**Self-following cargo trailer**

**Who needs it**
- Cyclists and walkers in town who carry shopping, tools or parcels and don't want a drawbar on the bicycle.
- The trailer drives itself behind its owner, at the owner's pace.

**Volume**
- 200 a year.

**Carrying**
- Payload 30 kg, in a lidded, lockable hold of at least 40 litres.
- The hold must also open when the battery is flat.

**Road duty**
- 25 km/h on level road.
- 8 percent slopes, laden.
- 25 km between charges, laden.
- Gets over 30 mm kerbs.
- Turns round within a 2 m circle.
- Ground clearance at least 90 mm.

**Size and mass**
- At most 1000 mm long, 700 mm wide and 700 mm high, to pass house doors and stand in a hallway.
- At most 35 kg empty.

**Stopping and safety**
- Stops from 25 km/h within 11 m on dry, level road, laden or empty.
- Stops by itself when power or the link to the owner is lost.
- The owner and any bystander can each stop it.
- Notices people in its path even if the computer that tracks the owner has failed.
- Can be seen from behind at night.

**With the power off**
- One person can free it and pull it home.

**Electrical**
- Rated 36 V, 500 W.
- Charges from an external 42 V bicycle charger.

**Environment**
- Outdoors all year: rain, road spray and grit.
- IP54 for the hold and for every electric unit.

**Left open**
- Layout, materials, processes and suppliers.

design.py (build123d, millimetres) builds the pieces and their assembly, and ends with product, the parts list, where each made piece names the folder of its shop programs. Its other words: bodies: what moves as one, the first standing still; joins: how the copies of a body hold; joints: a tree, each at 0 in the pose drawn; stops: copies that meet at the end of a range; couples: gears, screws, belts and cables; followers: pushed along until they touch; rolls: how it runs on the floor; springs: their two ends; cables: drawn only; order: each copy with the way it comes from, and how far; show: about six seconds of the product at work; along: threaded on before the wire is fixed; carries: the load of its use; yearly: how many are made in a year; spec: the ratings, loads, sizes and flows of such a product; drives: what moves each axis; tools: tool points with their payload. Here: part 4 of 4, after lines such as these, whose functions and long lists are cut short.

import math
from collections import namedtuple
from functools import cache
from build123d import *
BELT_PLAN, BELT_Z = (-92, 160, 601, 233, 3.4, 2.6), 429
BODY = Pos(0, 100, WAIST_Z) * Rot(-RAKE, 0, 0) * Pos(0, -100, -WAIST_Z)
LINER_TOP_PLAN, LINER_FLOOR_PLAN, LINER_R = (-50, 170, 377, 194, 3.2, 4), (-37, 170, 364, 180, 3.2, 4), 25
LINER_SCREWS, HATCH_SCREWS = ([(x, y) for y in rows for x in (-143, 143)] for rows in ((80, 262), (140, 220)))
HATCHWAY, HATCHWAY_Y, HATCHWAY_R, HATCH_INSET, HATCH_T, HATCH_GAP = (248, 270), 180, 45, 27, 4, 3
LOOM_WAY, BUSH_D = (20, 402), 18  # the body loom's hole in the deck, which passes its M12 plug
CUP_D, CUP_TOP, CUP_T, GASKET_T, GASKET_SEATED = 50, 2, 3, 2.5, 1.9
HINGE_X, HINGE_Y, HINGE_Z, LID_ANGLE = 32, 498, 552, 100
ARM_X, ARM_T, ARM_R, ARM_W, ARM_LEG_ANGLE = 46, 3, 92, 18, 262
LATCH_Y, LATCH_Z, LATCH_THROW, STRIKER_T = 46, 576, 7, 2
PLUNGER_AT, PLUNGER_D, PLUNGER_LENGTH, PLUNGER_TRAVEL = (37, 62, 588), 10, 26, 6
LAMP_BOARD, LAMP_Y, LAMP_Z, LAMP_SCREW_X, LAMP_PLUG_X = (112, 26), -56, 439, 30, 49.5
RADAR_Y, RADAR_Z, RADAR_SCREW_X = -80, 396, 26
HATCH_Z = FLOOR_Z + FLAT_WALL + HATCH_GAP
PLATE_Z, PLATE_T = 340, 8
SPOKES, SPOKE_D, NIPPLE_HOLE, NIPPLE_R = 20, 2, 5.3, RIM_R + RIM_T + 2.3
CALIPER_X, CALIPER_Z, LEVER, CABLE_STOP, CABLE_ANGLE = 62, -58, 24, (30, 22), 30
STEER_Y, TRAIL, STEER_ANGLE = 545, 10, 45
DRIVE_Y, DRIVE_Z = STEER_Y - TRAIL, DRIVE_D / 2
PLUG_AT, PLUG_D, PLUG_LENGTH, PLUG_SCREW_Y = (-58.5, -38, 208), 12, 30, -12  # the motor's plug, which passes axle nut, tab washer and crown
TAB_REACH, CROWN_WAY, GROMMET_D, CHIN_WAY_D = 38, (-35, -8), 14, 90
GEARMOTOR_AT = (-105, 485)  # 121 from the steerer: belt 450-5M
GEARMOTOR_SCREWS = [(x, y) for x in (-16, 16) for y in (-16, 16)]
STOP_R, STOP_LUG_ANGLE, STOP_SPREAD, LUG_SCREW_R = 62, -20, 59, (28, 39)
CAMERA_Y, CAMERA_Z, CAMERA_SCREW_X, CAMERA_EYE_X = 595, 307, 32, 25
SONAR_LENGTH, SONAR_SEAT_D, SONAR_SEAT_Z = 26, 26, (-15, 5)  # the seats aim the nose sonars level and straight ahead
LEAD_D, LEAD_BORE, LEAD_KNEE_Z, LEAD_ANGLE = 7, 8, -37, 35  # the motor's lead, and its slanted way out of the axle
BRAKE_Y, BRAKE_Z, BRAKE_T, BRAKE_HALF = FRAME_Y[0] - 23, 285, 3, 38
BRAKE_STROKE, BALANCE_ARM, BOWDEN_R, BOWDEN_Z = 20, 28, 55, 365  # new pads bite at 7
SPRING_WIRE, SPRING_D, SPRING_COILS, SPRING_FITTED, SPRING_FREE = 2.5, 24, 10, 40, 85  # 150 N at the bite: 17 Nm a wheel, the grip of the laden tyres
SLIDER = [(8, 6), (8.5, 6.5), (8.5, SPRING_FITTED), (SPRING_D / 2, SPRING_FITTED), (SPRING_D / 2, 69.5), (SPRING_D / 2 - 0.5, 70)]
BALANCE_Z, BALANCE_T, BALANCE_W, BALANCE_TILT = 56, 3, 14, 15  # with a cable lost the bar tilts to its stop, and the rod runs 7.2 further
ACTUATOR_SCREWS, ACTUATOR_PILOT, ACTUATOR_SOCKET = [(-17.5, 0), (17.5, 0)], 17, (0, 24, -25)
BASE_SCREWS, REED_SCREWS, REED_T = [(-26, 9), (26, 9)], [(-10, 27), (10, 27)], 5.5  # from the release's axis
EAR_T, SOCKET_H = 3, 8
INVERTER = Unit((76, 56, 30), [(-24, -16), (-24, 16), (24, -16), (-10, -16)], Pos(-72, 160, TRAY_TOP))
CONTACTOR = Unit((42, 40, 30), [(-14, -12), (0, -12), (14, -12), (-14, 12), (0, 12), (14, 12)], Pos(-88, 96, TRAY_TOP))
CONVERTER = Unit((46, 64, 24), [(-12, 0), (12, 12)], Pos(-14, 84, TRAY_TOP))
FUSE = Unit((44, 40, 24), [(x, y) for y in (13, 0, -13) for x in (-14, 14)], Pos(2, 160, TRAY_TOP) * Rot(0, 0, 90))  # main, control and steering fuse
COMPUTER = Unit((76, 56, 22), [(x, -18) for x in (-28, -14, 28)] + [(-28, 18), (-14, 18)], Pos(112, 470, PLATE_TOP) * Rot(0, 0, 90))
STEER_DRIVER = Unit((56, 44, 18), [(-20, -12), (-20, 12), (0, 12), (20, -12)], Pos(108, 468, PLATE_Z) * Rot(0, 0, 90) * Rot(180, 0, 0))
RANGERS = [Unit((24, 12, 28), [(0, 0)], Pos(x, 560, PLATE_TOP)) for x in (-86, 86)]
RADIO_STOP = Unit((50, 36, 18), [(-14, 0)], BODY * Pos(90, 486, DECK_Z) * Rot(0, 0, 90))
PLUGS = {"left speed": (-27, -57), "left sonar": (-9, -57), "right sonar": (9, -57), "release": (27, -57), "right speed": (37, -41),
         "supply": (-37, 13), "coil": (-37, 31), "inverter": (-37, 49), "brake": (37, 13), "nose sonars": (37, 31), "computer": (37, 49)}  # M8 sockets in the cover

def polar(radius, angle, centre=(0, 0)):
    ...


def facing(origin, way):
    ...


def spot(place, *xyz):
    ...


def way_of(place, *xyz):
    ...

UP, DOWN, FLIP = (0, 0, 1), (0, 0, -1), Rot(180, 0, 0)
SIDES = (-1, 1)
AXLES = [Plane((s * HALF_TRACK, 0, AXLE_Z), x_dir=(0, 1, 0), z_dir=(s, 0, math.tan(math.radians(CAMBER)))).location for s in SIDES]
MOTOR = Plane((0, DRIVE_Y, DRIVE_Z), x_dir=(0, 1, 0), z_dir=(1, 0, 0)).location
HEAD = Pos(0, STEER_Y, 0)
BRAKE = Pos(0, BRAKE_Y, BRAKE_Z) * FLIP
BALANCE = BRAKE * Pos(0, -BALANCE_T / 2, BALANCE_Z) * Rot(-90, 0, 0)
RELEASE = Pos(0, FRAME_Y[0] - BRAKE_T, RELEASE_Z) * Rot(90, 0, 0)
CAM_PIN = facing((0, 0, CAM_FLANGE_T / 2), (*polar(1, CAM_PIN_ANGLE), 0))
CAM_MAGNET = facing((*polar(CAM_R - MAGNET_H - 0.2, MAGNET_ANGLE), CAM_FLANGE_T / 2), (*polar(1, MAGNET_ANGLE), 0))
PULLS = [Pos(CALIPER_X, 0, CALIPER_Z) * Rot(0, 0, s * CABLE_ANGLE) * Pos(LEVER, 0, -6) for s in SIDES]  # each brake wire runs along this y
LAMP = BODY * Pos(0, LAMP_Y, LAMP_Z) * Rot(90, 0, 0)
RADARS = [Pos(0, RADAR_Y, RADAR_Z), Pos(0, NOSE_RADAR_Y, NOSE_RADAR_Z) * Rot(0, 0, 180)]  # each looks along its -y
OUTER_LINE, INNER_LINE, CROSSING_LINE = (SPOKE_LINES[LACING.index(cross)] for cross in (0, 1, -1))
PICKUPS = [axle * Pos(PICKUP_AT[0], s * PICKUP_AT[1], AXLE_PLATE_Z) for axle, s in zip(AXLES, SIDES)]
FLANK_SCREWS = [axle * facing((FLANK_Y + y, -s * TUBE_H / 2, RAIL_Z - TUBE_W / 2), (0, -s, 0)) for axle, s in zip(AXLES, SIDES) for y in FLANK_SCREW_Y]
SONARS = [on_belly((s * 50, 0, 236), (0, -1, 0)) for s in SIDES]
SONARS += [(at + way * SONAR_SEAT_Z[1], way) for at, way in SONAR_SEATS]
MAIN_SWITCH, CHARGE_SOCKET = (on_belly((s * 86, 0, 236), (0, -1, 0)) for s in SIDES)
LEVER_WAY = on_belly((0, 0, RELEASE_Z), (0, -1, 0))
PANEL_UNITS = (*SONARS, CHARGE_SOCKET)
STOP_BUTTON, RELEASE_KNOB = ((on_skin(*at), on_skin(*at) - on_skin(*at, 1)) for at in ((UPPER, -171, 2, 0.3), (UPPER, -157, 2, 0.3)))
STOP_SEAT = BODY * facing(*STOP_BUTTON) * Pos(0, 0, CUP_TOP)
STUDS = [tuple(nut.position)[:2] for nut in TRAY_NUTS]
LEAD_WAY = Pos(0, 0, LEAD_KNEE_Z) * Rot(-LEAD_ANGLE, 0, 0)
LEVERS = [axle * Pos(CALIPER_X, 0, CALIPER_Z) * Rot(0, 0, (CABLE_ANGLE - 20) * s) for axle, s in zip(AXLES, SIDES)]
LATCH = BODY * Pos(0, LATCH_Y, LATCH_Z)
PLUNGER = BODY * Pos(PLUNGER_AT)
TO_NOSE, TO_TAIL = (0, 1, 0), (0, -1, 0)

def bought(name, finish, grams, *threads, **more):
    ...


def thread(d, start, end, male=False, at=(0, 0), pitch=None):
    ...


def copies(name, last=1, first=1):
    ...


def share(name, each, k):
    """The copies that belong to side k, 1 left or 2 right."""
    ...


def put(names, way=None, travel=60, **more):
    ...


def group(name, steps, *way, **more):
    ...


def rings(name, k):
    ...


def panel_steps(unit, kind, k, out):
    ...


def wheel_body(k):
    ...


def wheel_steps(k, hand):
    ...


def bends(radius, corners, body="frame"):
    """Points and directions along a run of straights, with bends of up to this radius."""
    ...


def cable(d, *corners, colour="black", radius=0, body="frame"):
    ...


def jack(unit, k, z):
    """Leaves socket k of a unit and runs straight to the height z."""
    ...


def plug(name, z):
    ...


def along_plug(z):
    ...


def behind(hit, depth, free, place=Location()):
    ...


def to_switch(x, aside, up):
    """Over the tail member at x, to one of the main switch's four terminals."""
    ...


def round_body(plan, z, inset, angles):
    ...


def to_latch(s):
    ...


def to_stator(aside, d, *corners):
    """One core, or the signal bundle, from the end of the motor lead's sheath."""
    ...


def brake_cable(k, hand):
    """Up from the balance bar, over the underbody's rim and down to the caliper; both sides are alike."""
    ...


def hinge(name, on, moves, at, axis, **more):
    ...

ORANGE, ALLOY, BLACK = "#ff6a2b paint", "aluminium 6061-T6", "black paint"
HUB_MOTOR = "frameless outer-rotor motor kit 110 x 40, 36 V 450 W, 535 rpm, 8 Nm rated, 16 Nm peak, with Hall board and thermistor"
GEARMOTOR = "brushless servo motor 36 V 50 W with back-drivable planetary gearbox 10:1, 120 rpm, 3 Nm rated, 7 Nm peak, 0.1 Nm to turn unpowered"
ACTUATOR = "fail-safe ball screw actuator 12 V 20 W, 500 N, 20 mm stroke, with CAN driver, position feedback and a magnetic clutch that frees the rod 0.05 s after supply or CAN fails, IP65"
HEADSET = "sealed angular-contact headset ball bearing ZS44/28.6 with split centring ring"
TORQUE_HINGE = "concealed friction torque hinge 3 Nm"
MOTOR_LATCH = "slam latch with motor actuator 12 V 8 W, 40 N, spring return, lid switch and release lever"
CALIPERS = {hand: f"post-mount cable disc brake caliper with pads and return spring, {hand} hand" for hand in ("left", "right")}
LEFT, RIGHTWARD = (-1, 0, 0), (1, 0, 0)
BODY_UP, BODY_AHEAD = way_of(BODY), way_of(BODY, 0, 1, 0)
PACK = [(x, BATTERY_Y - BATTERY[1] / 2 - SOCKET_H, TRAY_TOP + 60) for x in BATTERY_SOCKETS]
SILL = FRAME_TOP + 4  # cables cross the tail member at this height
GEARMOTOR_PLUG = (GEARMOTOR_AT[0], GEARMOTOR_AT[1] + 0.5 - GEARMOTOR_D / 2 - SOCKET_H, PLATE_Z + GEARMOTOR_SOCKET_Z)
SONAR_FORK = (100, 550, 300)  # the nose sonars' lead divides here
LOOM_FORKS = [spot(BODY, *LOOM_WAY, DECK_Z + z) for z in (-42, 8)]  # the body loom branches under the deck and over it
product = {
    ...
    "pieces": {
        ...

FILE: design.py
        **{name: bought(f"J-bend spoke 2.0 x {(line[-1] - line[1]).length:.0f}", BLACK, 3.2,
                        {"male": True, "d": SPOKE_D, "pitch": 0.45, "from": list(line[-1]), "to": list(line[-1] - (line[-1] - line[-2]).normalized() * 10)},
                        material="stainless steel 304", flexible=True) for name, line in (("Outer spoke", OUTER_LINE), ("Inner spoke", INNER_LINE), ("Crossing spoke", CROSSING_LINE))},
        "Nipple": bought("spoke nipple 14G", BLACK, 1, thread(SPOKE_D, 0.5, -9, pitch=0.45)),
        **{f"{hand.title()} caliper": bought(name, "#7d858c paint", 150, {"male": False, "d": 6, "pitch": 1, **{end: list(spot(pull, 0, s * y, 0)) for end, y in zip(("from", "to"), CABLE_STOP)}},
                                             material="aluminium") for (hand, name), pull, s in zip(CALIPERS.items(), PULLS, SIDES)},
        **{f"{hand.title()} caliper arm": bought(name, BLACK, 20, material="steel") for hand, name in CALIPERS.items()},
        "Speed sensor": bought("Hall gear-tooth speed sensor M8, 12 V, NPN open collector", BLACK, 30, thread(8, 0, -14, True)),
        "Brake actuator": bought(ACTUATOR, "dark grey paint", 400, *[thread(4, -BRAKE_T, -BRAKE_T - 10, at=p) for p in ACTUATOR_SCREWS]),
        "Actuator rod": bought(ACTUATOR, "stainless steel", 30, thread(6, SLIDER[0][1], SLIDER[0][1] + 9, True)),
        "Head bearing outer": bought(HEADSET, "steel", 35), "Head bearing inner": bought(HEADSET, "steel", 20),
        "Steerer nut": bought("nylon-insert shaft lock nut M25 x 1.5", "zinc steel", 40, thread(25, 0, 9, pitch=1.5)),  # it sets the headset's preload through the pulley's hub
        "Big pulley": bought("timing pulley HTD 60-5M-15, keyed bore", "aluminium", 310, *[thread(4, 19, 8, at=polar(r, STOP_LUG_ANGLE)) for r in LUG_SCREW_R]),
        "Small pulley": bought("timing pulley HTD 20-5M-15, flanged, D bore", "aluminium", 40, {"male": False, "d": 4, "pitch": 0.7, "from": [12, 0, 23.5], "to": [5, 0, 23.5]}),
        "Belt": bought("timing belt HTD 450-5M-15", "black rubber", 26, material="rubber"),
        "Steering gearmotor": bought(GEARMOTOR, "dark grey paint", 330, *[thread(5, 0, -10, at=p) for p in GEARMOTOR_SCREWS]), "Gearmotor shaft": bought(GEARMOTOR, "steel", 45),
        "Encoder ring": bought("axial magnetic code ring 80 x 64", "dark grey plastic", 20), "Encoder head": bought("absolute encoder read head 5 V, potted", "green plastic", 5),
        "Steering stop": bought("rubber-faced stop pin 12 x 33, M6", "black rubber", 15, thread(6, 0, -8, True)),
        "Body buffer": bought("rubber washer 6.4 x 20 x 3", "black rubber", 1, material="rubber EPDM"),
        "Board washer": bought("sealing washer 3 x 7 x 1", "black rubber", 0.05, material="rubber EPDM"),
        "Stator": bought(HUB_MOTOR, "steel", 1000), "Winding": bought(HUB_MOTOR, "copper", 370),
        "Hall board": bought(HUB_MOTOR, "green plastic", 8), "Magnet rotor": bought(HUB_MOTOR, "nickel", 465),
        "Drive tyre": bought("cellular block-tread tyre 10 x 3.60-5", "black rubber", 1250, material="rubber"),
        "Shaft seal": bought("shaft seal 20 x 35 x 5", "black rubber", 5, material="rubber NBR"),
        "Battery": bought("lithium-ion battery pack 10S4P 36 V 13.4 Ah 480 Wh, sealed IP67, with BMS protection, thermistor, separately switched control output and fused charge port",
                          "#2a5caa plastic", 2700),
        "Fuse holder": bought("sealed three-way fuse holder with 58 V fuses of 40 A, 3 A and 5 A, and minus feed-throughs", "black plastic", 75),
        "Contactor": bought("contactor module 48 V 50 A with precharge and distribution sockets, coil 12 V, IP65", "black plastic", 160),
        "Inverter": bought("BLDC motor driver 36 V 30 A, CAN, regenerative, IP65", "aluminium", 260),
        "Converter": bought("DC-DC converter 36 V to 12 V 96 W, constant-current limit 8 A, IP67", "aluminium", 170),
        "Steering driver": bought("BLDC servo motor driver 36 V 5 A, CAN, encoder input, IP65", "dark grey paint", 70),
        "Computer": bought("tracking computer 12 V 10 W with CAN, USB and radio, IP65", "dark grey paint", 210),
        "Ranging module": bought("UWB radio ranging module 5 V, IP65", "white plastic", 15),
        "Camera": bought("stereo depth camera USB 5 V 2 W, IP65, two M5 mounts", BLACK, 80, *[thread(5, 13, 4, at=(s * CAMERA_SCREW_X, 0)) for s in SIDES]),
        "Radar": bought("24 GHz radar module 12 V 1 W, 80 degrees wide, 20 m on a person, CAN, IP67", "black plastic", 20),
        "Sonar": bought("ultrasonic distance sensor M18, 12 V, NPN open collector, IP67", "black plastic", 18, thread(18, 0, -SONAR_LENGTH, True, pitch=1)),
        "Stop receiver": bought("radio emergency stop receiver 12 V 0.5 W with its handlebar button; its 3 A relay opens on a press or a lost link, IP65", "yellow plastic", 60),
        "Main switch": bought("sealed two-pole main switch M22, 48 V 40 A", "black plastic", 45, thread(22, 0, -24, True, pitch=1)),
        "Charge socket": bought("capped charge socket M18, 42 V 4 A", "black plastic", 18, thread(18, 0, -20, True, pitch=1)),
        "Release knob": bought("key-locked pop-out Bowden pull knob M18", "black plastic", 25, thread(18, 0, -16, True, pitch=1)),
        "Stop button": bought("emergency stop button 22 mm, two NC contacts, IP65", "red plastic", 45, thread(22, 0, -36, True, pitch=1)),
        "Lid seal": bought("hollow EPDM sponge edge seal, 12 high when free, 0.04 N/mm at 8, joined to a ring", "black foam", 55, material="foam"),
        "Hinge leaf": bought(TORQUE_HINGE, "stainless steel", 28),
        "Hinge shaft": bought(TORQUE_HINGE, "stainless steel", 9, thread(4, ARM_X + ARM_T - HINGE_X - 0.2, ARM_X + ARM_T - HINGE_X - 9)),
        "Latch": bought(MOTOR_LATCH, "zinc steel", 110), "Latch bolt": bought(MOTOR_LATCH, "stainless steel", 7),
    },
    "bodies": {
        "frame": ["Rail-1"],
        "left wheel": wheel_body(1), "right wheel": wheel_body(2),
        "fork": ["Fork crown-1", "Crown grommet-1", "Motor plug-1", "Plug screw-1", "Steerer-1", "Wave washer-1", "Big pulley-1", "Steerer nut-1", "Encoder ring-1", "Stop lug-1", "Motor axle-1", "Stator-1", "Winding-1", "Hall board-1", "Motor nut-1", "Dome nut-1",
                 *[c for name in ("Fork leg", "Key", "Lug screw", "Head bearing inner", "Motor bearing inner", "Tab washer", "Tab screw") for c in copies(name, 2)]],
        "drive wheel": ["Motor rim-1", "Magnet rotor-1", "Drive tyre-1", *copies("Motor cover", 2), *copies("Motor bearing outer", 2), *copies("Shaft seal", 2), *copies("Cover screw", 12)],
        "steering shaft": ["Gearmotor shaft-1", "Small pulley-1", "Set screw-1"],
        "brake slider": ["Brake slider-1", "Actuator rod-1", "Shoulder screw-1"], "balance bar": ["Balance bar-1"],
        "left caliper arm": ["Left caliper arm-1"], "right caliper arm": ["Right caliper arm-1"],
        "lid": ["Lid-1", "Hinge pad-1", "Striker pad-1", "Striker-1", "Left hinge arm-1", "Right hinge arm-1", *copies("Pad insert", 6), *copies("Pad screw", 6),
                *copies("Hinge shaft", 2), *copies("Hinge washer", 2), *copies("Hinge screw", 2)],
        "latch bolt": ["Latch bolt-1"], "plunger pin": ["Plunger pin-1"],
        "release lever": ["Release lever-1", "Release cam-1", "Cam pin-1", "Cam magnet-1", "Release washer-1", "Release nut-1"],
    },
    "joins": [
        # TIG fillets on the frame and under the fork's crown
        *[[rail, f"{member} member-1", "weld"] for rail in copies("Rail", 2) for member in ("Tail", "Middle", "Front")],
        *[[a, b, "weld"] for k in (1, 2) for a, b in ((f"Axle plate-{k}", f"Rail-{k}"), (f"Riser-{k}", "Front member-1"), (f"Riser-{k}", "Nose plate-1"),
                                                     (f"Gusset-{k}", f"Riser-{k}"), (f"Gusset-{k}", "Nose plate-1"))],
        *[[c, "Fork crown-1", "weld"] for c in ("Steerer-1", *copies("Fork leg", 2))],
        *[[f"Axle sleeve-{k}", f"{wall}-{k}", "weld"] for k in (1, 2) for wall in ("Rail", "Axle plate")],
        *[[c, "Tail member-1", "crimp"] for c in copies("Base rivet nut", 2)], *[[c, f"Rail-{k}", "crimp"] for k in (1, 2) for c in share("Flank rivet nut", 2, k)],
        *[[c, member, "crimp"] for k, member in ((1, "Tail member-1"), (2, "Front member-1")) for c in share("Floor rivet nut", 2, k) + share("Tray rivet nut", 2, k)],
        *[[c, "Seam flange-2", "crimp"] for c in copies("Seam rivet nut", 8)],
        *[[c, "Tray-1", "press"] for c in copies("Stud", len(STUDS)) + copies("Clinch nut", 6) + copies("Standoff", 4)],
        *[[c, "Load floor-1", "press"] for c in copies("Tee nut", 8)],
        *[[c, seat, "press"] for seat, inserts in (("Hinge block-1", copies("Block insert", 4)), ("Latch block-1", copies("Block insert", 6, 5)),
                                                   ("Hinge pad-1", copies("Pad insert", 4)), ("Striker pad-1", copies("Pad insert", 6, 5))) for c in inserts],
        *[[a, b, "press"] for k in (1, 2) for a, b in (*[(c, f"Hub-{k}") for c in share("Hub bearing outer", 2, k)], (f"Cap O-ring-{k}", f"Hub-{k}"), (f"Cap O-ring-{k}", f"Hub cap-{k}"),
                                                      (f"Valve-{k}", f"Rim-{k}"), (f"Head bearing outer-{k}", "Head tube-1"),
                                                      (f"Motor bearing outer-{k}", f"Motor cover-{k}"), (f"Shaft seal-{k}", f"Motor cover-{k}"))],
        ["Stator-1", "Motor axle-1", "press"], ["Drive tyre-1", "Motor rim-1", "press"], ["Magnet rotor-1", "Motor rim-1", "glue"], ["Hall board-1", "Stator-1", "glue"],
        ["Encoder ring-1", "Big pulley-1", "glue"], ["Battery pad-1", "Tray-1", "glue"], *[[f"Rim tape-{k}", f"Rim-{k}", "glue"] for k in (1, 2)],
        ["Hatch gasket-1", "Cargo liner-1", "glue"], ["Board gasket-1", "Tray-1", "glue"], ["Crown grommet-1", "Fork crown-1", "press"],
        ["Grommet-1", "Underbody-1", "press"], ["Cable bush-1", "Cargo liner-1", "press"],
        ["Cam pin-1", "Release lever-1", "press"], ["Cam pin-1", "Release cam-1", "press"], ["Cam magnet-1", "Release cam-1", "glue"],
        *[[c, "Safety board-1", "solder"] for c in (*copies("Board socket", len(PLUGS)), "Body socket-1")],
        # Methacrylate bonds in the body and the underbody
        *[[f"{hand} upper shell-1", c, "glue"] for hand in ("Left", "Right") for c in ("Seam flange-2", "Hinge block-1", "Latch block-1", "Lamp lens-1", "Lid seal-1", "Upper tail strap-1", "Upper nose strap-1")],
        ["Latch block-1", "Upper tail strap-1", "glue"], ["Hinge block-1", "Upper nose strap-1", "glue"],
        *[[f"{hand} {end} cleat-1", c, "glue"] for hand in ("Left", "Right") for end in ("flank", "nose") for c in (f"{hand} lower shell-1", "Cargo liner-1")],
        *[[f"{hand} skirt rib-1", f"{hand} {name}-1", "glue"] for hand in ("Left", "Right") for name in ("lower shell", "flank cleat")],
        *[[f"{hand} lower shell-1", c, "glue"] for hand in ("Left", "Right") for c in ("Seam flange-1", "Sensor band-1", "Tail strap-1", "Nose strap-1")],
        *[[f"Left {tier} shell-1", f"Right {tier} shell-1", "glue"] for tier in ("upper", "lower")],
        ["Lamp housing-1", "Seam flange-2", "glue"], ["Lamp lens-1", "Seam flange-2", "glue"], ["Sensor band-1", "Seam flange-1", "glue"],
        ["Hinge pad-1", "Lid-1", "glue"], ["Striker pad-1", "Lid-1", "glue"], ["Stop cup-1", "Left upper shell-1", "glue"],
        ["Seam flange-1", "Cargo liner-1", "glue"], ["Waist gasket-1", "Seam flange-1", "glue"], ["Lid plunger-1", "Latch block-1", "glue"],
        *[[c, "Underbody-1", "glue"] for c in (*copies("Flank block", 2), "Left sonar seat-1", "Right sonar seat-1")], *[[c, "Cargo liner-1", "glue"] for c in copies("Liner washer", 8, 5)],
        # The dome nut and all screws in metal take medium threadlocker, and the motor's covers and cable bore take sealant; neither is listed
    ],
    "joints": [
        *[hinge(f"{hand} wheel", "frame", f"{hand} wheel", axle.position, way_of(axle) * -s) for hand, axle, s in zip(CALIPERS, AXLES, SIDES)],
        hinge("steer", "frame", "fork", (0, STEER_Y, 320), UP, range=[-STEER_ANGLE, STEER_ANGLE]),
        hinge("drive", "fork", "drive wheel", MOTOR.position, LEFT),
        hinge("steering motor", "frame", "steering shaft", (*GEARMOTOR_AT, PLATE_Z), UP),
        {"name": "brake", "type": "slide", "on": "frame", "moves": "brake slider", "at": list(BRAKE.position), "axis": DOWN, "range": [0, BRAKE_STROKE]},
        hinge("balance", "brake slider", "balance bar", BALANCE.position, TO_TAIL, range=[-BALANCE_TILT, BALANCE_TILT], holds_by="load"),  # the pull of the two cables sets it
        hinge("release", "frame", "release lever", RELEASE.position, TO_NOSE, range=[0, 180], holds_by=["Release washer-1", "Tail member-1"]),
        *[hinge(f"{hand} caliper", "frame", f"{hand} caliper arm", place.position, way_of(place) * s) for hand, place, s in zip(CALIPERS, LEVERS, SIDES)],
        {"name": "latch", "type": "slide", "on": "frame", "moves": "latch bolt", "at": list(LATCH.position), "axis": list(BODY_AHEAD), "range": [0, LATCH_THROW]},
        hinge("lid", "frame", "lid", spot(BODY, 0, HINGE_Y, HINGE_Z), LEFT, range=[0, LID_ANGLE], after={"latch": LATCH_THROW}, holds_by=["Hinge leaf-1", "Hinge shaft-1"]),
        {"name": "plunger", "type": "slide", "on": "frame", "moves": "plunger pin", "at": list(PLUNGER.position), "axis": list(BODY_UP), "range": [0, PLUNGER_TRAVEL]},
    ],
    "stops": [{"joint": "lid", "at": LID_ANGLE, "between": ["Right hinge arm-1", "Hinge block-1"]},
              *[{"joint": "release", "at": at, "between": ["Release cam-1", f"Base screw-{k}"]} for at, k in ((0, 2), (180, 1))]],
    "followers": [{"joint": "plunger", "between": ["Plunger pin-1", "Striker pad-1"], "toward": 1}],
    "couples": [{"follows": "steering motor", "drive": "steer", "between": ["Small pulley-1", "Big pulley-1"], "belt": "Belt-1"},
                *[{"follows": f"{hand} caliper", "drive": "brake", "ratio": math.degrees(1 / LEVER), "cable": True} for hand in CALIPERS]],
    "springs": [{"copy": "Brake spring-1", "from": ["frame", list(BRAKE.position)], "to": ["brake slider", list(spot(BRAKE, 0, 0, SPRING_FITTED))]}],
    "rolls": {"along": TO_NOSE, "wheels": [["left wheel", "Tyre-1"], ["right wheel", "Tyre-2"], ["drive", "Drive tyre-1"]], "driven_by": "drive"},
    "drives": [{"joint": "drive", "by": ["Stator-1", "Magnet rotor-1"], "rated": 8, "peak": 16, "speed": 3210},
               {"joint": "steer", "by": ["Steering gearmotor-1", "Gearmotor shaft-1"], "rated": 8, "peak": 15, "speed": 90},
               {"joint": "brake", "by": ["Brake actuator-1", "Actuator rod-1"], "rated": 500, "peak": 600, "speed": 20},
               {"joint": "latch", "by": ["Latch-1", "Latch bolt-1"], "rated": 40, "peak": 60, "speed": 25}],
    "tools": [{"on": "Floor hatch-1", "at": [0, HATCHWAY_Y, HATCH_Z + HATCH_T], "payload_kg": 30}],
    "carries": [{"on": ["Floor hatch-1"], "newtons": 300}],
    # Drive rail, 36 V, 33.4 A peak, on 4 mm2 single cores: battery > 40 A fuse > main switch, pole 1 > contactor > inverter (29.4 A peak),
    # and > 5 A fuse > steering driver (4 A peak, 0.75 mm2). Minus returns over the contactor module's bar.
    # Control rail, 36 V, 1.5 A, 0.5 mm2: the battery's control output > 3 A fuse > main switch, pole 2 > converter. The coasting motor cannot feed it.
    # 12 V, 3.9 A peak from a converter that gives 8 A into a short, and so opens any of the board's six fast fuses: stop loop 2.5 A (two 1.5 A pins), computer 1.5 A,
    # body loom 1 A (one 1.5 A pin), nose sonars 0.5 A, other sensors 0.5 A, controller 0.5 A. A diode and 470 uF keep the controller alive for 60 ms while a fuse opens.
    # 5 V: computer > camera and ranging modules; steering driver > encoder. But for the single cores, each cable holds both poles and its signal cores.
    # Stop loop, 12 V, 1.9 A peak: the board's high-side switch > the stop receiver's relay > the stop button's first contact > contactor coil and brake actuator.
    # The button's second contact is an input. The leader carries the receiver's own button, which is left out
    # Brake actuator: metered over CAN by the safety board, with drive and steering live. When the loop opens, or supply or CAN fails, nothing holds the spring back:
    # 17 Nm a wheel after 0.05 s stops 60 kg from 25 km/h in 8.7 m. The unpowered fork trails.
    # Before each start the board sets the brakes, and drives only if the release switch is closed and the rod stops between 5 and 9 mm; with a cable lost it stops past 12.
    # It also reads the rod at every braking, and ends the ride once the rod runs past 10 mm.
    # Hub motor (3 x 1.5 mm2), Hall board, thermistor: inverter. Steering gearmotor, encoder: steering driver.
    # Speed sensors, all four sonars, release switch: safety board. Stop button and receiver, lamp, latch, lid switch, both radars: safety board, by the body loom's M12 plug.
    # Without the computer, the board brakes for what the nose radar or the nose sonars find in its lane, and opens the loop if the radar falls silent or its accelerometer feels a hit.
    # The plugs on the board's sockets, and the ties that hold the harness to tray, frame and liner, are left out
    "cables": [
        cable(4.5, PACK[1], *jack(FUSE, 1, PACK[1][2])[::-1], colour="red"),
        cable(4.5, *jack(FUSE, 0, 195), (-22, 70, 195), *to_switch(-76, 4.5, -4.5), colour="red"),
        cable(4.5, *jack(CONTACTOR, 0, 196), (-102, 50, 196), *to_switch(-90, -4.5, -4.5), colour="red"),
        cable(4.5, *jack(CONTACTOR, 3, 192), *jack(INVERTER, 0, 192)[::-1], colour="red"),
        cable(4.5, *jack(CONTACTOR, 4, 192), *jack(INVERTER, 3, 192)[::-1]),
        cable(4.5, PACK[0], (-32, 185, PACK[0][2]), (-36, 140, 195), (-52, 84, 195), *jack(CONTACTOR, 1, 195)[::-1]),
        cable(4, PACK[2], *jack(FUSE, 3, PACK[2][2])[::-1], colour="red"),
        cable(4, *jack(FUSE, 2, 195), (-10, 70, 195), *to_switch(-68, 4.5, 4.5), colour="red"),
        cable(4, *jack(CONVERTER, 0, 180), (-52, 56, 180), *to_switch(-83, -4.5, 4.5), colour="red"),
        cable(5, PACK[3], (30, 190, PACK[3][2]), (26, 140, 195), (26, 66, 195), (86, 36, 200), (86, 0, SILL), (86, -46, SILL), *behind(CHARGE_SOCKET, 20, 14)),
        cable(5, *jack(CONTACTOR, 5, 186), *jack(FUSE, 4, 186)[::-1], colour="red"),
        cable(5, *jack(FUSE, 5, 182), (36, 203, 180), (118, 203, 165), (150, 235, 165), (150, 362, 165), (150, 392, 275), (96, 410, 292), *jack(STEER_DRIVER, 0, 292)[::-1], colour="red"),
        cable(4, *jack(CONVERTER, 1, 182), *plug("supply", 182)[::-1], colour="red"),
        cable(4, *jack(CONTACTOR, 2, 189), *plug("coil", 189)[::-1]),
        cable(4, *jack(INVERTER, 2, 184), (-22, 160, 184), (16, 160, 184), *plug("inverter", 184)[::-1]),
        {"d": LEAD_D, "finish": "black rubber", "through": [
            *bends(4 * LEAD_D, [*jack(INVERTER, 1, 196), (-120, 206, 196), (-122, 250, 160), (-140, 290, 160), (-140, 362, 160), (-140, 412, 272), (-105, 452, 289), (-60, 458, 289)]),
            *bends(3 * LEAD_D, [*[spot(HEAD * Pos(*CROWN_WAY), *p) for p in ((14, -28, 304), (0, 0, 304), (0, 0, 246.5))], along_plug(33), along_plug(PLUG_LENGTH / 2)], "fork")]},

        cable(LEAD_D, along_plug(-PLUG_LENGTH / 2), along_plug(-36), (-100, DRIVE_Y, PLUG_AT[2] - 36), (-100, DRIVE_Y, DRIVE_Z - 0.4), (LEAD_KNEE_Z, DRIVE_Y, DRIVE_Z - 0.4),
              spot(MOTOR * LEAD_WAY, 0, 0, 12), radius=3 * LEAD_D, body="fork"),
        *[to_stator(aside, 2.4, (x, 27, -14.5), (1.4 * x, 34, -20)) for aside, x in (((-2.2, 0), -6), ((0, -2.2), 0), ((2.2, 0), 6))],
        to_stator((0, 2.2), 2.4, (-14, 22, -18), (-27, 6, -18), (-24, -11, -19), (-24, -13, -27)),
        cable(4, *plug("computer", 184), (120, 205, 184), (122, 235, 156), (140, 270, 158), (140, 364, 158), (140, 400, 250), (140, 400, 394), *jack(COMPUTER, 0, 394)[::-1]),
        cable(3, *jack(COMPUTER, 1, 392), (152, 456, 392), (152, 456, 300), *jack(STEER_DRIVER, 1, 300)[::-1]),
        cable(5, *jack(STEER_DRIVER, 3, 294), (20, 480, 290), (-20, 397, GEARMOTOR_PLUG[2]), (GEARMOTOR_PLUG[0], 397, GEARMOTOR_PLUG[2]), GEARMOTOR_PLUG),
        cable(3, *jack(STEER_DRIVER, 2, 300), (152, 490, 300), (152, 500, 354), (115, 575, 354), (55, 604, 354), (25, 600, 356), (11, 588, 353)),
        cable(3, *jack(COMPUTER, 2, 392), (138, 540, 392), (132, 545, 325), (100, 560, 322), (60, 570, CAMERA_Z), (40, 566, CAMERA_Z), (36, CAMERA_Y - 12, CAMERA_Z)),
        cable(4, *plug("nose sonars", 190), (126, 172, 190), (126, 205, 184), (128, 232, 150), (145, 270, 152), (145, 364, 152), (140, 420, 284), (136, 520, 296), SONAR_FORK),
        cable(3, SONAR_FORK, *behind(SONARS[3], SONAR_LENGTH, 16)),
        cable(3, SONAR_FORK, (70, 560, 314), (36, 578, 324), (-36, 578, 324), (-52, 556, 316), *behind(SONARS[2], SONAR_LENGTH, 26)),
        *[cable(3, *jack(COMPUTER, k, 396), *jack(unit, 0, 396)[::-1]) for k, unit in zip((4, 3), RANGERS)],
        cable(4, *plug("left speed", 184), (20, 42, 184), (-60, 20, 160), spot(PICKUPS[0], 0, 0, -43), spot(PICKUPS[0], 0, 0, -14)),
        cable(4, *plug("right speed", 184), (113, 52, 184), (92, 36, 172), spot(PICKUPS[1], 0, 0, -62), spot(PICKUPS[1], 0, 0, -14)),
        *[cable(4, *plug(hand + " sonar", 208), (hit[0].X, 25, 208), (hit[0].X, -5, SILL), (hit[0].X, -46, SILL), *behind(hit, SONAR_LENGTH, 10)) for hand, hit in zip(CALIPERS, SONARS)],
        cable(3, *plug("release", 208), (60, 25, 208), (60, -5, SILL), (60, -60, SILL + 3), (60, -60, 211), (30, -51, 213), spot(RELEASE, 14, REED_SCREWS[0][1], 3)),
        cable(4, *plug("brake", 192), (116, 80, 192), (68, 25, 210), (68, -5, SILL), (68, -76, SILL), (68, -78, 266), *[spot(BRAKE * Pos(ACTUATOR_SOCKET), 0, 0, z) for z in (38, SOCKET_H)]),
        cable(6, *plug("body", 218), (LOOM_WAY[0], 275, 218), (LOOM_WAY[0], 305, SILL), (LOOM_WAY[0], 370, SILL), (LOOM_WAY[0], 377, 310),
              spot(BODY, *LOOM_WAY, 350), LOOM_FORKS[1], colour="yellow"),
        cable(5, LOOM_FORKS[1], spot(BODY, *LOOM_WAY, 440), spot(BODY, -24, 470, 436), *behind(STOP_BUTTON, 36 - CUP_TOP, 36, BODY), colour="yellow"),
        cable(3, LOOM_FORKS[1], spot(BODY, *LOOM_WAY, 434), *round_body(BELT_PLAN, 423, 30, range(120, 29, -10)), *[spot(LAMP, x, 0, 4) for x in (76, LAMP_PLUG_X + 4)]),
        cable(4, LOOM_FORKS[1], spot(BODY, *LOOM_WAY, 439), *round_body(BELT_PLAN, 428, 30, range(120, 59, -10)), *to_latch(1)),
        cable(4, LOOM_FORKS[0], spot(BODY, *LOOM_WAY, 396), *round_body(LINER_TOP_PLAN, 396, -4, range(160, 19, -10)), spot(BODY, 45, RADAR_Y + 5, RADAR_Z + 8), spot(BODY, 20, RADAR_Y + 5, RADAR_Z + 8)),
        cable(4, LOOM_FORKS[0], *[spot(BODY, *p) for p in ((*LOOM_WAY, 403), (44, 470, 403), (46, 562, 403), (48, 596, 394))], *[spot(BODY * RADARS[1], x, 6, 8) for x in (-48, -20)]),
        cable(4, LOOM_FORKS[1], spot(BODY, *LOOM_WAY, 457), *[spot(RADIO_STOP.place, *RADIO_STOP.sockets[0], RADIO_STOP.size[2] + SOCKET_H + z) for z in (18, 0)], colour="yellow"),
        cable(4, *behind(RELEASE_KNOB, 16, 70, BODY)[::-1], *round_body(BELT_PLAN, 428, 30, range(-130, -59, 10)), *to_latch(-1), radius=40),
        *brake_cable(0, "left"), *brake_cable(1, "right"),
    ],
    "order": [
        put("Rail-1"), put("Axle plate-1", LEFT), put("Axle sleeve-1", way_of(AXLES[0])), put(["Tail member-1", "Middle member-1", "Front member-1"], RIGHTWARD),
        *group("right rail", [put("Rail-2"), put("Axle plate-2", RIGHTWARD), put("Axle sleeve-2", way_of(AXLES[1]))], RIGHTWARD),
        put(copies("Riser", 2), TO_NOSE), put("Nose plate-1", UP), put(copies("Gusset", 2), DOWN),
        put(copies("Floor rivet nut", 4), UP), put(copies("Tray rivet nut", 4), DOWN), put(copies("Base rivet nut", 2), TO_TAIL),
        *[put(share("Flank rivet nut", 2, k), way_of(FLANK_SCREWS[2 * k - 1])) for k in (1, 2)],
        put("Head tube-1", DOWN), put(copies("Head screw", 4), UP), put(rings("Head", 1), DOWN), put(rings("Head", 2), UP),
        put(["Steering gearmotor-1", "Gearmotor shaft-1"], DOWN), put(copies("Gearmotor screw", 4), UP), put("Steering driver-1", DOWN), put(copies("Unit screw", 2), DOWN),
        put(copies("Chin post", 2), DOWN), put(copies("Chin screw", 2), UP), put(copies("Camera spacer", 2), DOWN), put("Camera-1", DOWN), put(copies("Camera screw", 2), UP),
        put("Encoder head-1", UP), put(copies("Encoder screw", 2), UP), put(copies("Deck post", 2), UP), put(copies("Deck post screw", 2), DOWN),
        *group("brake unit", [put("Brake base-1"), put(copies("Cable stop", 2), UP), put("Release switch-1", TO_TAIL), put(copies("Reed screw", 2), TO_TAIL),
                              put(["Brake actuator-1", "Actuator rod-1"], UP), put(copies("Actuator screw", 2), DOWN), put("Brake spring-1", DOWN, 120),
                              put("Brake slider-1", DOWN, 120), put("Balance bar-1", TO_TAIL), put("Shoulder screw-1", TO_TAIL)], TO_TAIL),
        put(copies("Base screw", 2), TO_TAIL),
        *group("underbody", [put("Underbody-1"), put("Grommet-1", LEVER_WAY[1]), put("Flank block-1", RIGHTWARD), put("Flank block-2", LEFT),
                             put(["Left sonar seat-1", "Right sonar seat-1"], TO_TAIL, 35),
                             *panel_steps("Main switch-1", "Switch", 1, MAIN_SWITCH[1]),
                             *[step for k, c in enumerate((*copies("Sonar", 4), "Charge socket-1")) for step in panel_steps(c, "Panel", k + 1, PANEL_UNITS[k][1])]], DOWN, 240),
        *[put(share("Flank screw", 2, k), way_of(FLANK_SCREWS[2 * k - 1])) for k in (1, 2)], put(copies("Belly washer", 8, 7), DOWN), put(copies("Belly screw", 8, 7), DOWN),
        *group("cam", [put("Release cam-1"), put("Cam magnet-1", way_of(RELEASE * CAM_MAGNET))], DOWN, 90),
        put("Release lever-1", TO_TAIL, 120), put("Cam pin-1", way_of(RELEASE * CAM_PIN), 70), put("Release washer-1", TO_NOSE), put("Release nut-1", TO_NOSE),
        put("Tail bar-1", TO_TAIL, 100), put(copies("Bar screw", 2), path=[[0, 25, 0], [0, 0, 160]]),
        *group("tray", [
            put("Tray-1"), put(copies("Stud", len(STUDS)) + copies("Standoff", 4), DOWN), put(copies("Clinch nut", 6), UP),
            put("Battery pad-1", UP), put("Battery-1", UP), put(copies("Battery strap", 4), UP, 100), put(["Inverter-1", "Contactor-1", "Converter-1", "Fuse holder-1"], UP, 100),
            put(copies("Stud nut", len(STUDS)), UP, 100), put("Board gasket-1", UP),
            # The sockets are soldered once their nuts are tight, so that the board takes up the cover's scatter and stays flat
            *group("board", [put("Board cover-1"), put([*copies("Socket O-ring", len(PLUGS)), "Body O-ring-1"], DOWN), put([*copies("Board socket", len(PLUGS)), "Body socket-1"], DOWN),
                             put([*copies("Socket nut", len(PLUGS)), "Body socket nut-1"], UP), put("Safety board-1", DOWN)], UP, 100),
            put(copies("Board washer", 4), UP), put(copies("Board screw", 4), UP, 100)], DOWN, 100),
        put(copies("Tray screw", 4), DOWN),
        *group("fork", [put("Fork crown-1"), put("Steerer-1", UP), put("Fork leg-1", LEFT), put("Fork leg-2", RIGHTWARD), put("Crown grommet-1", UP)], DOWN, 140), put("Key-1", RIGHTWARD),
        *group("pulley", [put("Big pulley-1"), put("Encoder ring-1", DOWN), put("Stop lug-1", UP), put(copies("Lug screw", 2), UP)], UP),
        put("Steerer nut-1", UP), put("Small pulley-1", UP), put("Set screw-1", LEFT), put("Belt-1", in_place="wound"),  # it is slipped on with the motor slid in
        put([*copies("Steering stop", 2), "Computer-1", *copies("Ranging module", 2)], UP), put(copies("Unit screw", 8, 3), UP),
        *group("hub motor", [
            put("Motor axle-1"), put("Key-2", TO_NOSE), put(["Stator-1", "Winding-1", "Hall board-1"], LEFT, 110), put("Wave washer-1", RIGHTWARD),
            *group("rotor", [put("Motor rim-1"), put("Magnet rotor-1", LEFT, 80), put("Drive tyre-1", LEFT, 100)], LEFT, 140),
            *[step for k, out in ((1, Vector(LEFT)), (2, Vector(RIGHTWARD))) for step in (
                *group(f"cover {k}", [put(f"Motor cover-{k}"), put(rings("Motor", k), -out), put(f"Shaft seal-{k}", out)], out, 80), put(share("Cover screw", 6, k), out))]], DOWN, 180),
        put("Tab washer-1", LEFT), put("Tab washer-2", RIGHTWARD), put(["Tab screw-1", "Motor nut-1"], LEFT), put(["Tab screw-2", "Dome nut-1"], RIGHTWARD),
        put("Motor plug-1", LEFT), put("Plug screw-1", LEFT),
        *wheel_steps(1, "left"), *wheel_steps(2, "right"),
        put("Belly pan-1", DOWN), put(copies("Belly washer", 6), DOWN), put(copies("Belly screw", 6), DOWN),
        *group("floor", [put("Load floor-1"), put(copies("Tee nut", 8), DOWN)], UP, 180), put(copies("Floor screw", 4), UP, 140), put(copies("Body buffer", 2), UP),
        *group("body", [
            put("Seam flange-2"), put(copies("Seam rivet nut", 8), -BODY_UP), put("Lamp lens-1", BODY_UP),
            *group("lamp", [put("Lamp housing-1"), put("Lamp board-1", -BODY_AHEAD), put(copies("Lamp screw", 2), -BODY_AHEAD)], BODY_AHEAD),
            put("Left upper shell-1", BODY_UP), put("Right upper shell-1", BODY_UP, 200),
            put("Upper tail strap-1", BODY_AHEAD, 150), put("Upper nose strap-1", -BODY_AHEAD, 180), put("Lid seal-1", BODY_UP),
            *group("stop", [put("Stop cup-1"), *panel_steps("Stop button-1", "Switch", 2, way_of(STOP_SEAT))], way_of(STOP_SEAT), 70),
            *panel_steps("Release knob-1", "Panel", 6, way_of(BODY * facing(*RELEASE_KNOB))),
            *group("hinges", [put("Hinge block-1"), put(copies("Block insert", 4), -BODY_AHEAD), *[put([f"Hinge leaf-{k}", f"Hinge shaft-{k}"], -BODY_AHEAD) for k in (1, 2)],
                              put(copies("Block screw", 4), -BODY_AHEAD),
                              *[put(c, way) for k, hand, way in ((1, "Left", LEFT), (2, "Right", RIGHTWARD)) for c in (f"{hand} hinge arm-1", f"Hinge washer-{k}", f"Hinge screw-{k}")]],
                   path=[list(BODY_AHEAD * -140), [0, 0, 200]]),
            *group("latch", [put("Latch block-1"), put(copies("Block insert", 6, 5), BODY_AHEAD), put(["Latch-1", "Latch bolt-1"], BODY_AHEAD), put(copies("Block screw", 6, 5), BODY_AHEAD),
                             put(["Lid plunger-1", "Plunger pin-1"], BODY_UP)],
                   path=[list(BODY_AHEAD * 100), [0, 0, 120]]),
            *group("hinge pad", [put("Hinge pad-1"), put(copies("Pad insert", 4), -BODY_UP)], BODY_UP), put(copies("Pad screw", 4), -BODY_UP),
            *group("liner", [put("Cargo liner-1"), put("Cable bush-1", BODY_UP, 20), put(["Hatch gasket-1", *copies("Liner washer", 8, 5)], UP, 200), put("Floor hatch-1", UP, 200),
                             put("Seam flange-1", BODY_UP), put("Waist gasket-1", BODY_UP), put([f"{hand} {end} cleat-1" for hand in ("Left", "Right") for end in ("flank", "nose")], -BODY_UP, 200),
                             put(["Left skirt rib-1", "Right skirt rib-1"], -BODY_UP, 200),
                             *group("left skirt", [put("Left lower shell-1"), put("Tail strap-1", BODY_AHEAD)], LEFT, 300), put("Right lower shell-1", RIGHTWARD, 260),
                             *group("nose radar", [put("Nose strap-1"), put("Radar-2", -BODY_AHEAD), put(copies("Radar screw", 4, 3), -BODY_AHEAD)], -BODY_AHEAD),
                             put("Stop receiver-1", BODY_UP), put(copies("Receiver screw", 2), -BODY_UP), put(copies("Receiver nut", 2), BODY_UP)], -BODY_UP),
            put(copies("Seam washer", 8), -BODY_UP), put(copies("Seam screw", 8), -BODY_UP),
            *group("band", [put("Sensor band-1"), put("Radar-1", BODY_AHEAD), put(copies("Radar screw", 2), BODY_AHEAD)], -BODY_AHEAD, 120)], UP, 300),
        *[put(f"{name}-{k}", path=[[0, 0, 60], [-x / 2, HATCHWAY_Y - y, 0], [0, 0, 360]]) for k, (x, y) in enumerate(LINER_SCREWS, 1) for name in ("Liner washer", "Liner screw")],
        put(copies("Body buffer", 4, 3), UP, 100), put(copies("Deck washer", 2), UP, 100), put(copies("Deck screw", 2), UP, 240),
        put(copies("Hatch screw", 4), UP, 420),
        *group("lid", [put("Striker pad-1"), put(copies("Pad insert", 6, 5), -BODY_UP), put("Striker-1", -BODY_UP), put(copies("Pad screw", 6, 5), -BODY_UP), put("Lid-1", BODY_UP)],
               BODY_UP, 80, aside={"Latch bolt-1": list(BODY_AHEAD * LATCH_THROW)}),
    ],
    "show": [{"move": {"drive": 200, "steer": 30}, "seconds": 1.2}, {"move": {"drive": 400, "steer": -30}, "seconds": 1.4}, {"move": {"drive": 500, "steer": 0}, "seconds": 0.8},
             {"move": {"brake": BRAKE_STROKE, "latch": LATCH_THROW}, "light": True, "seconds": 0.5}, {"move": {"lid": 95}, "seconds": 1.3}, {"move": {"lid": 0}, "seconds": 1.1},
             {"move": {"brake": 0, "latch": 0}, "seconds": 0.5}],
    # IP54 holds for the hold and for each electric unit. The underbody round them is a drained splash guard, not a sealed room
    "spec": {"size": [634, 870, 620], "grams": 30000, "volts": 36, "watts": 500, "ip": 54},
}
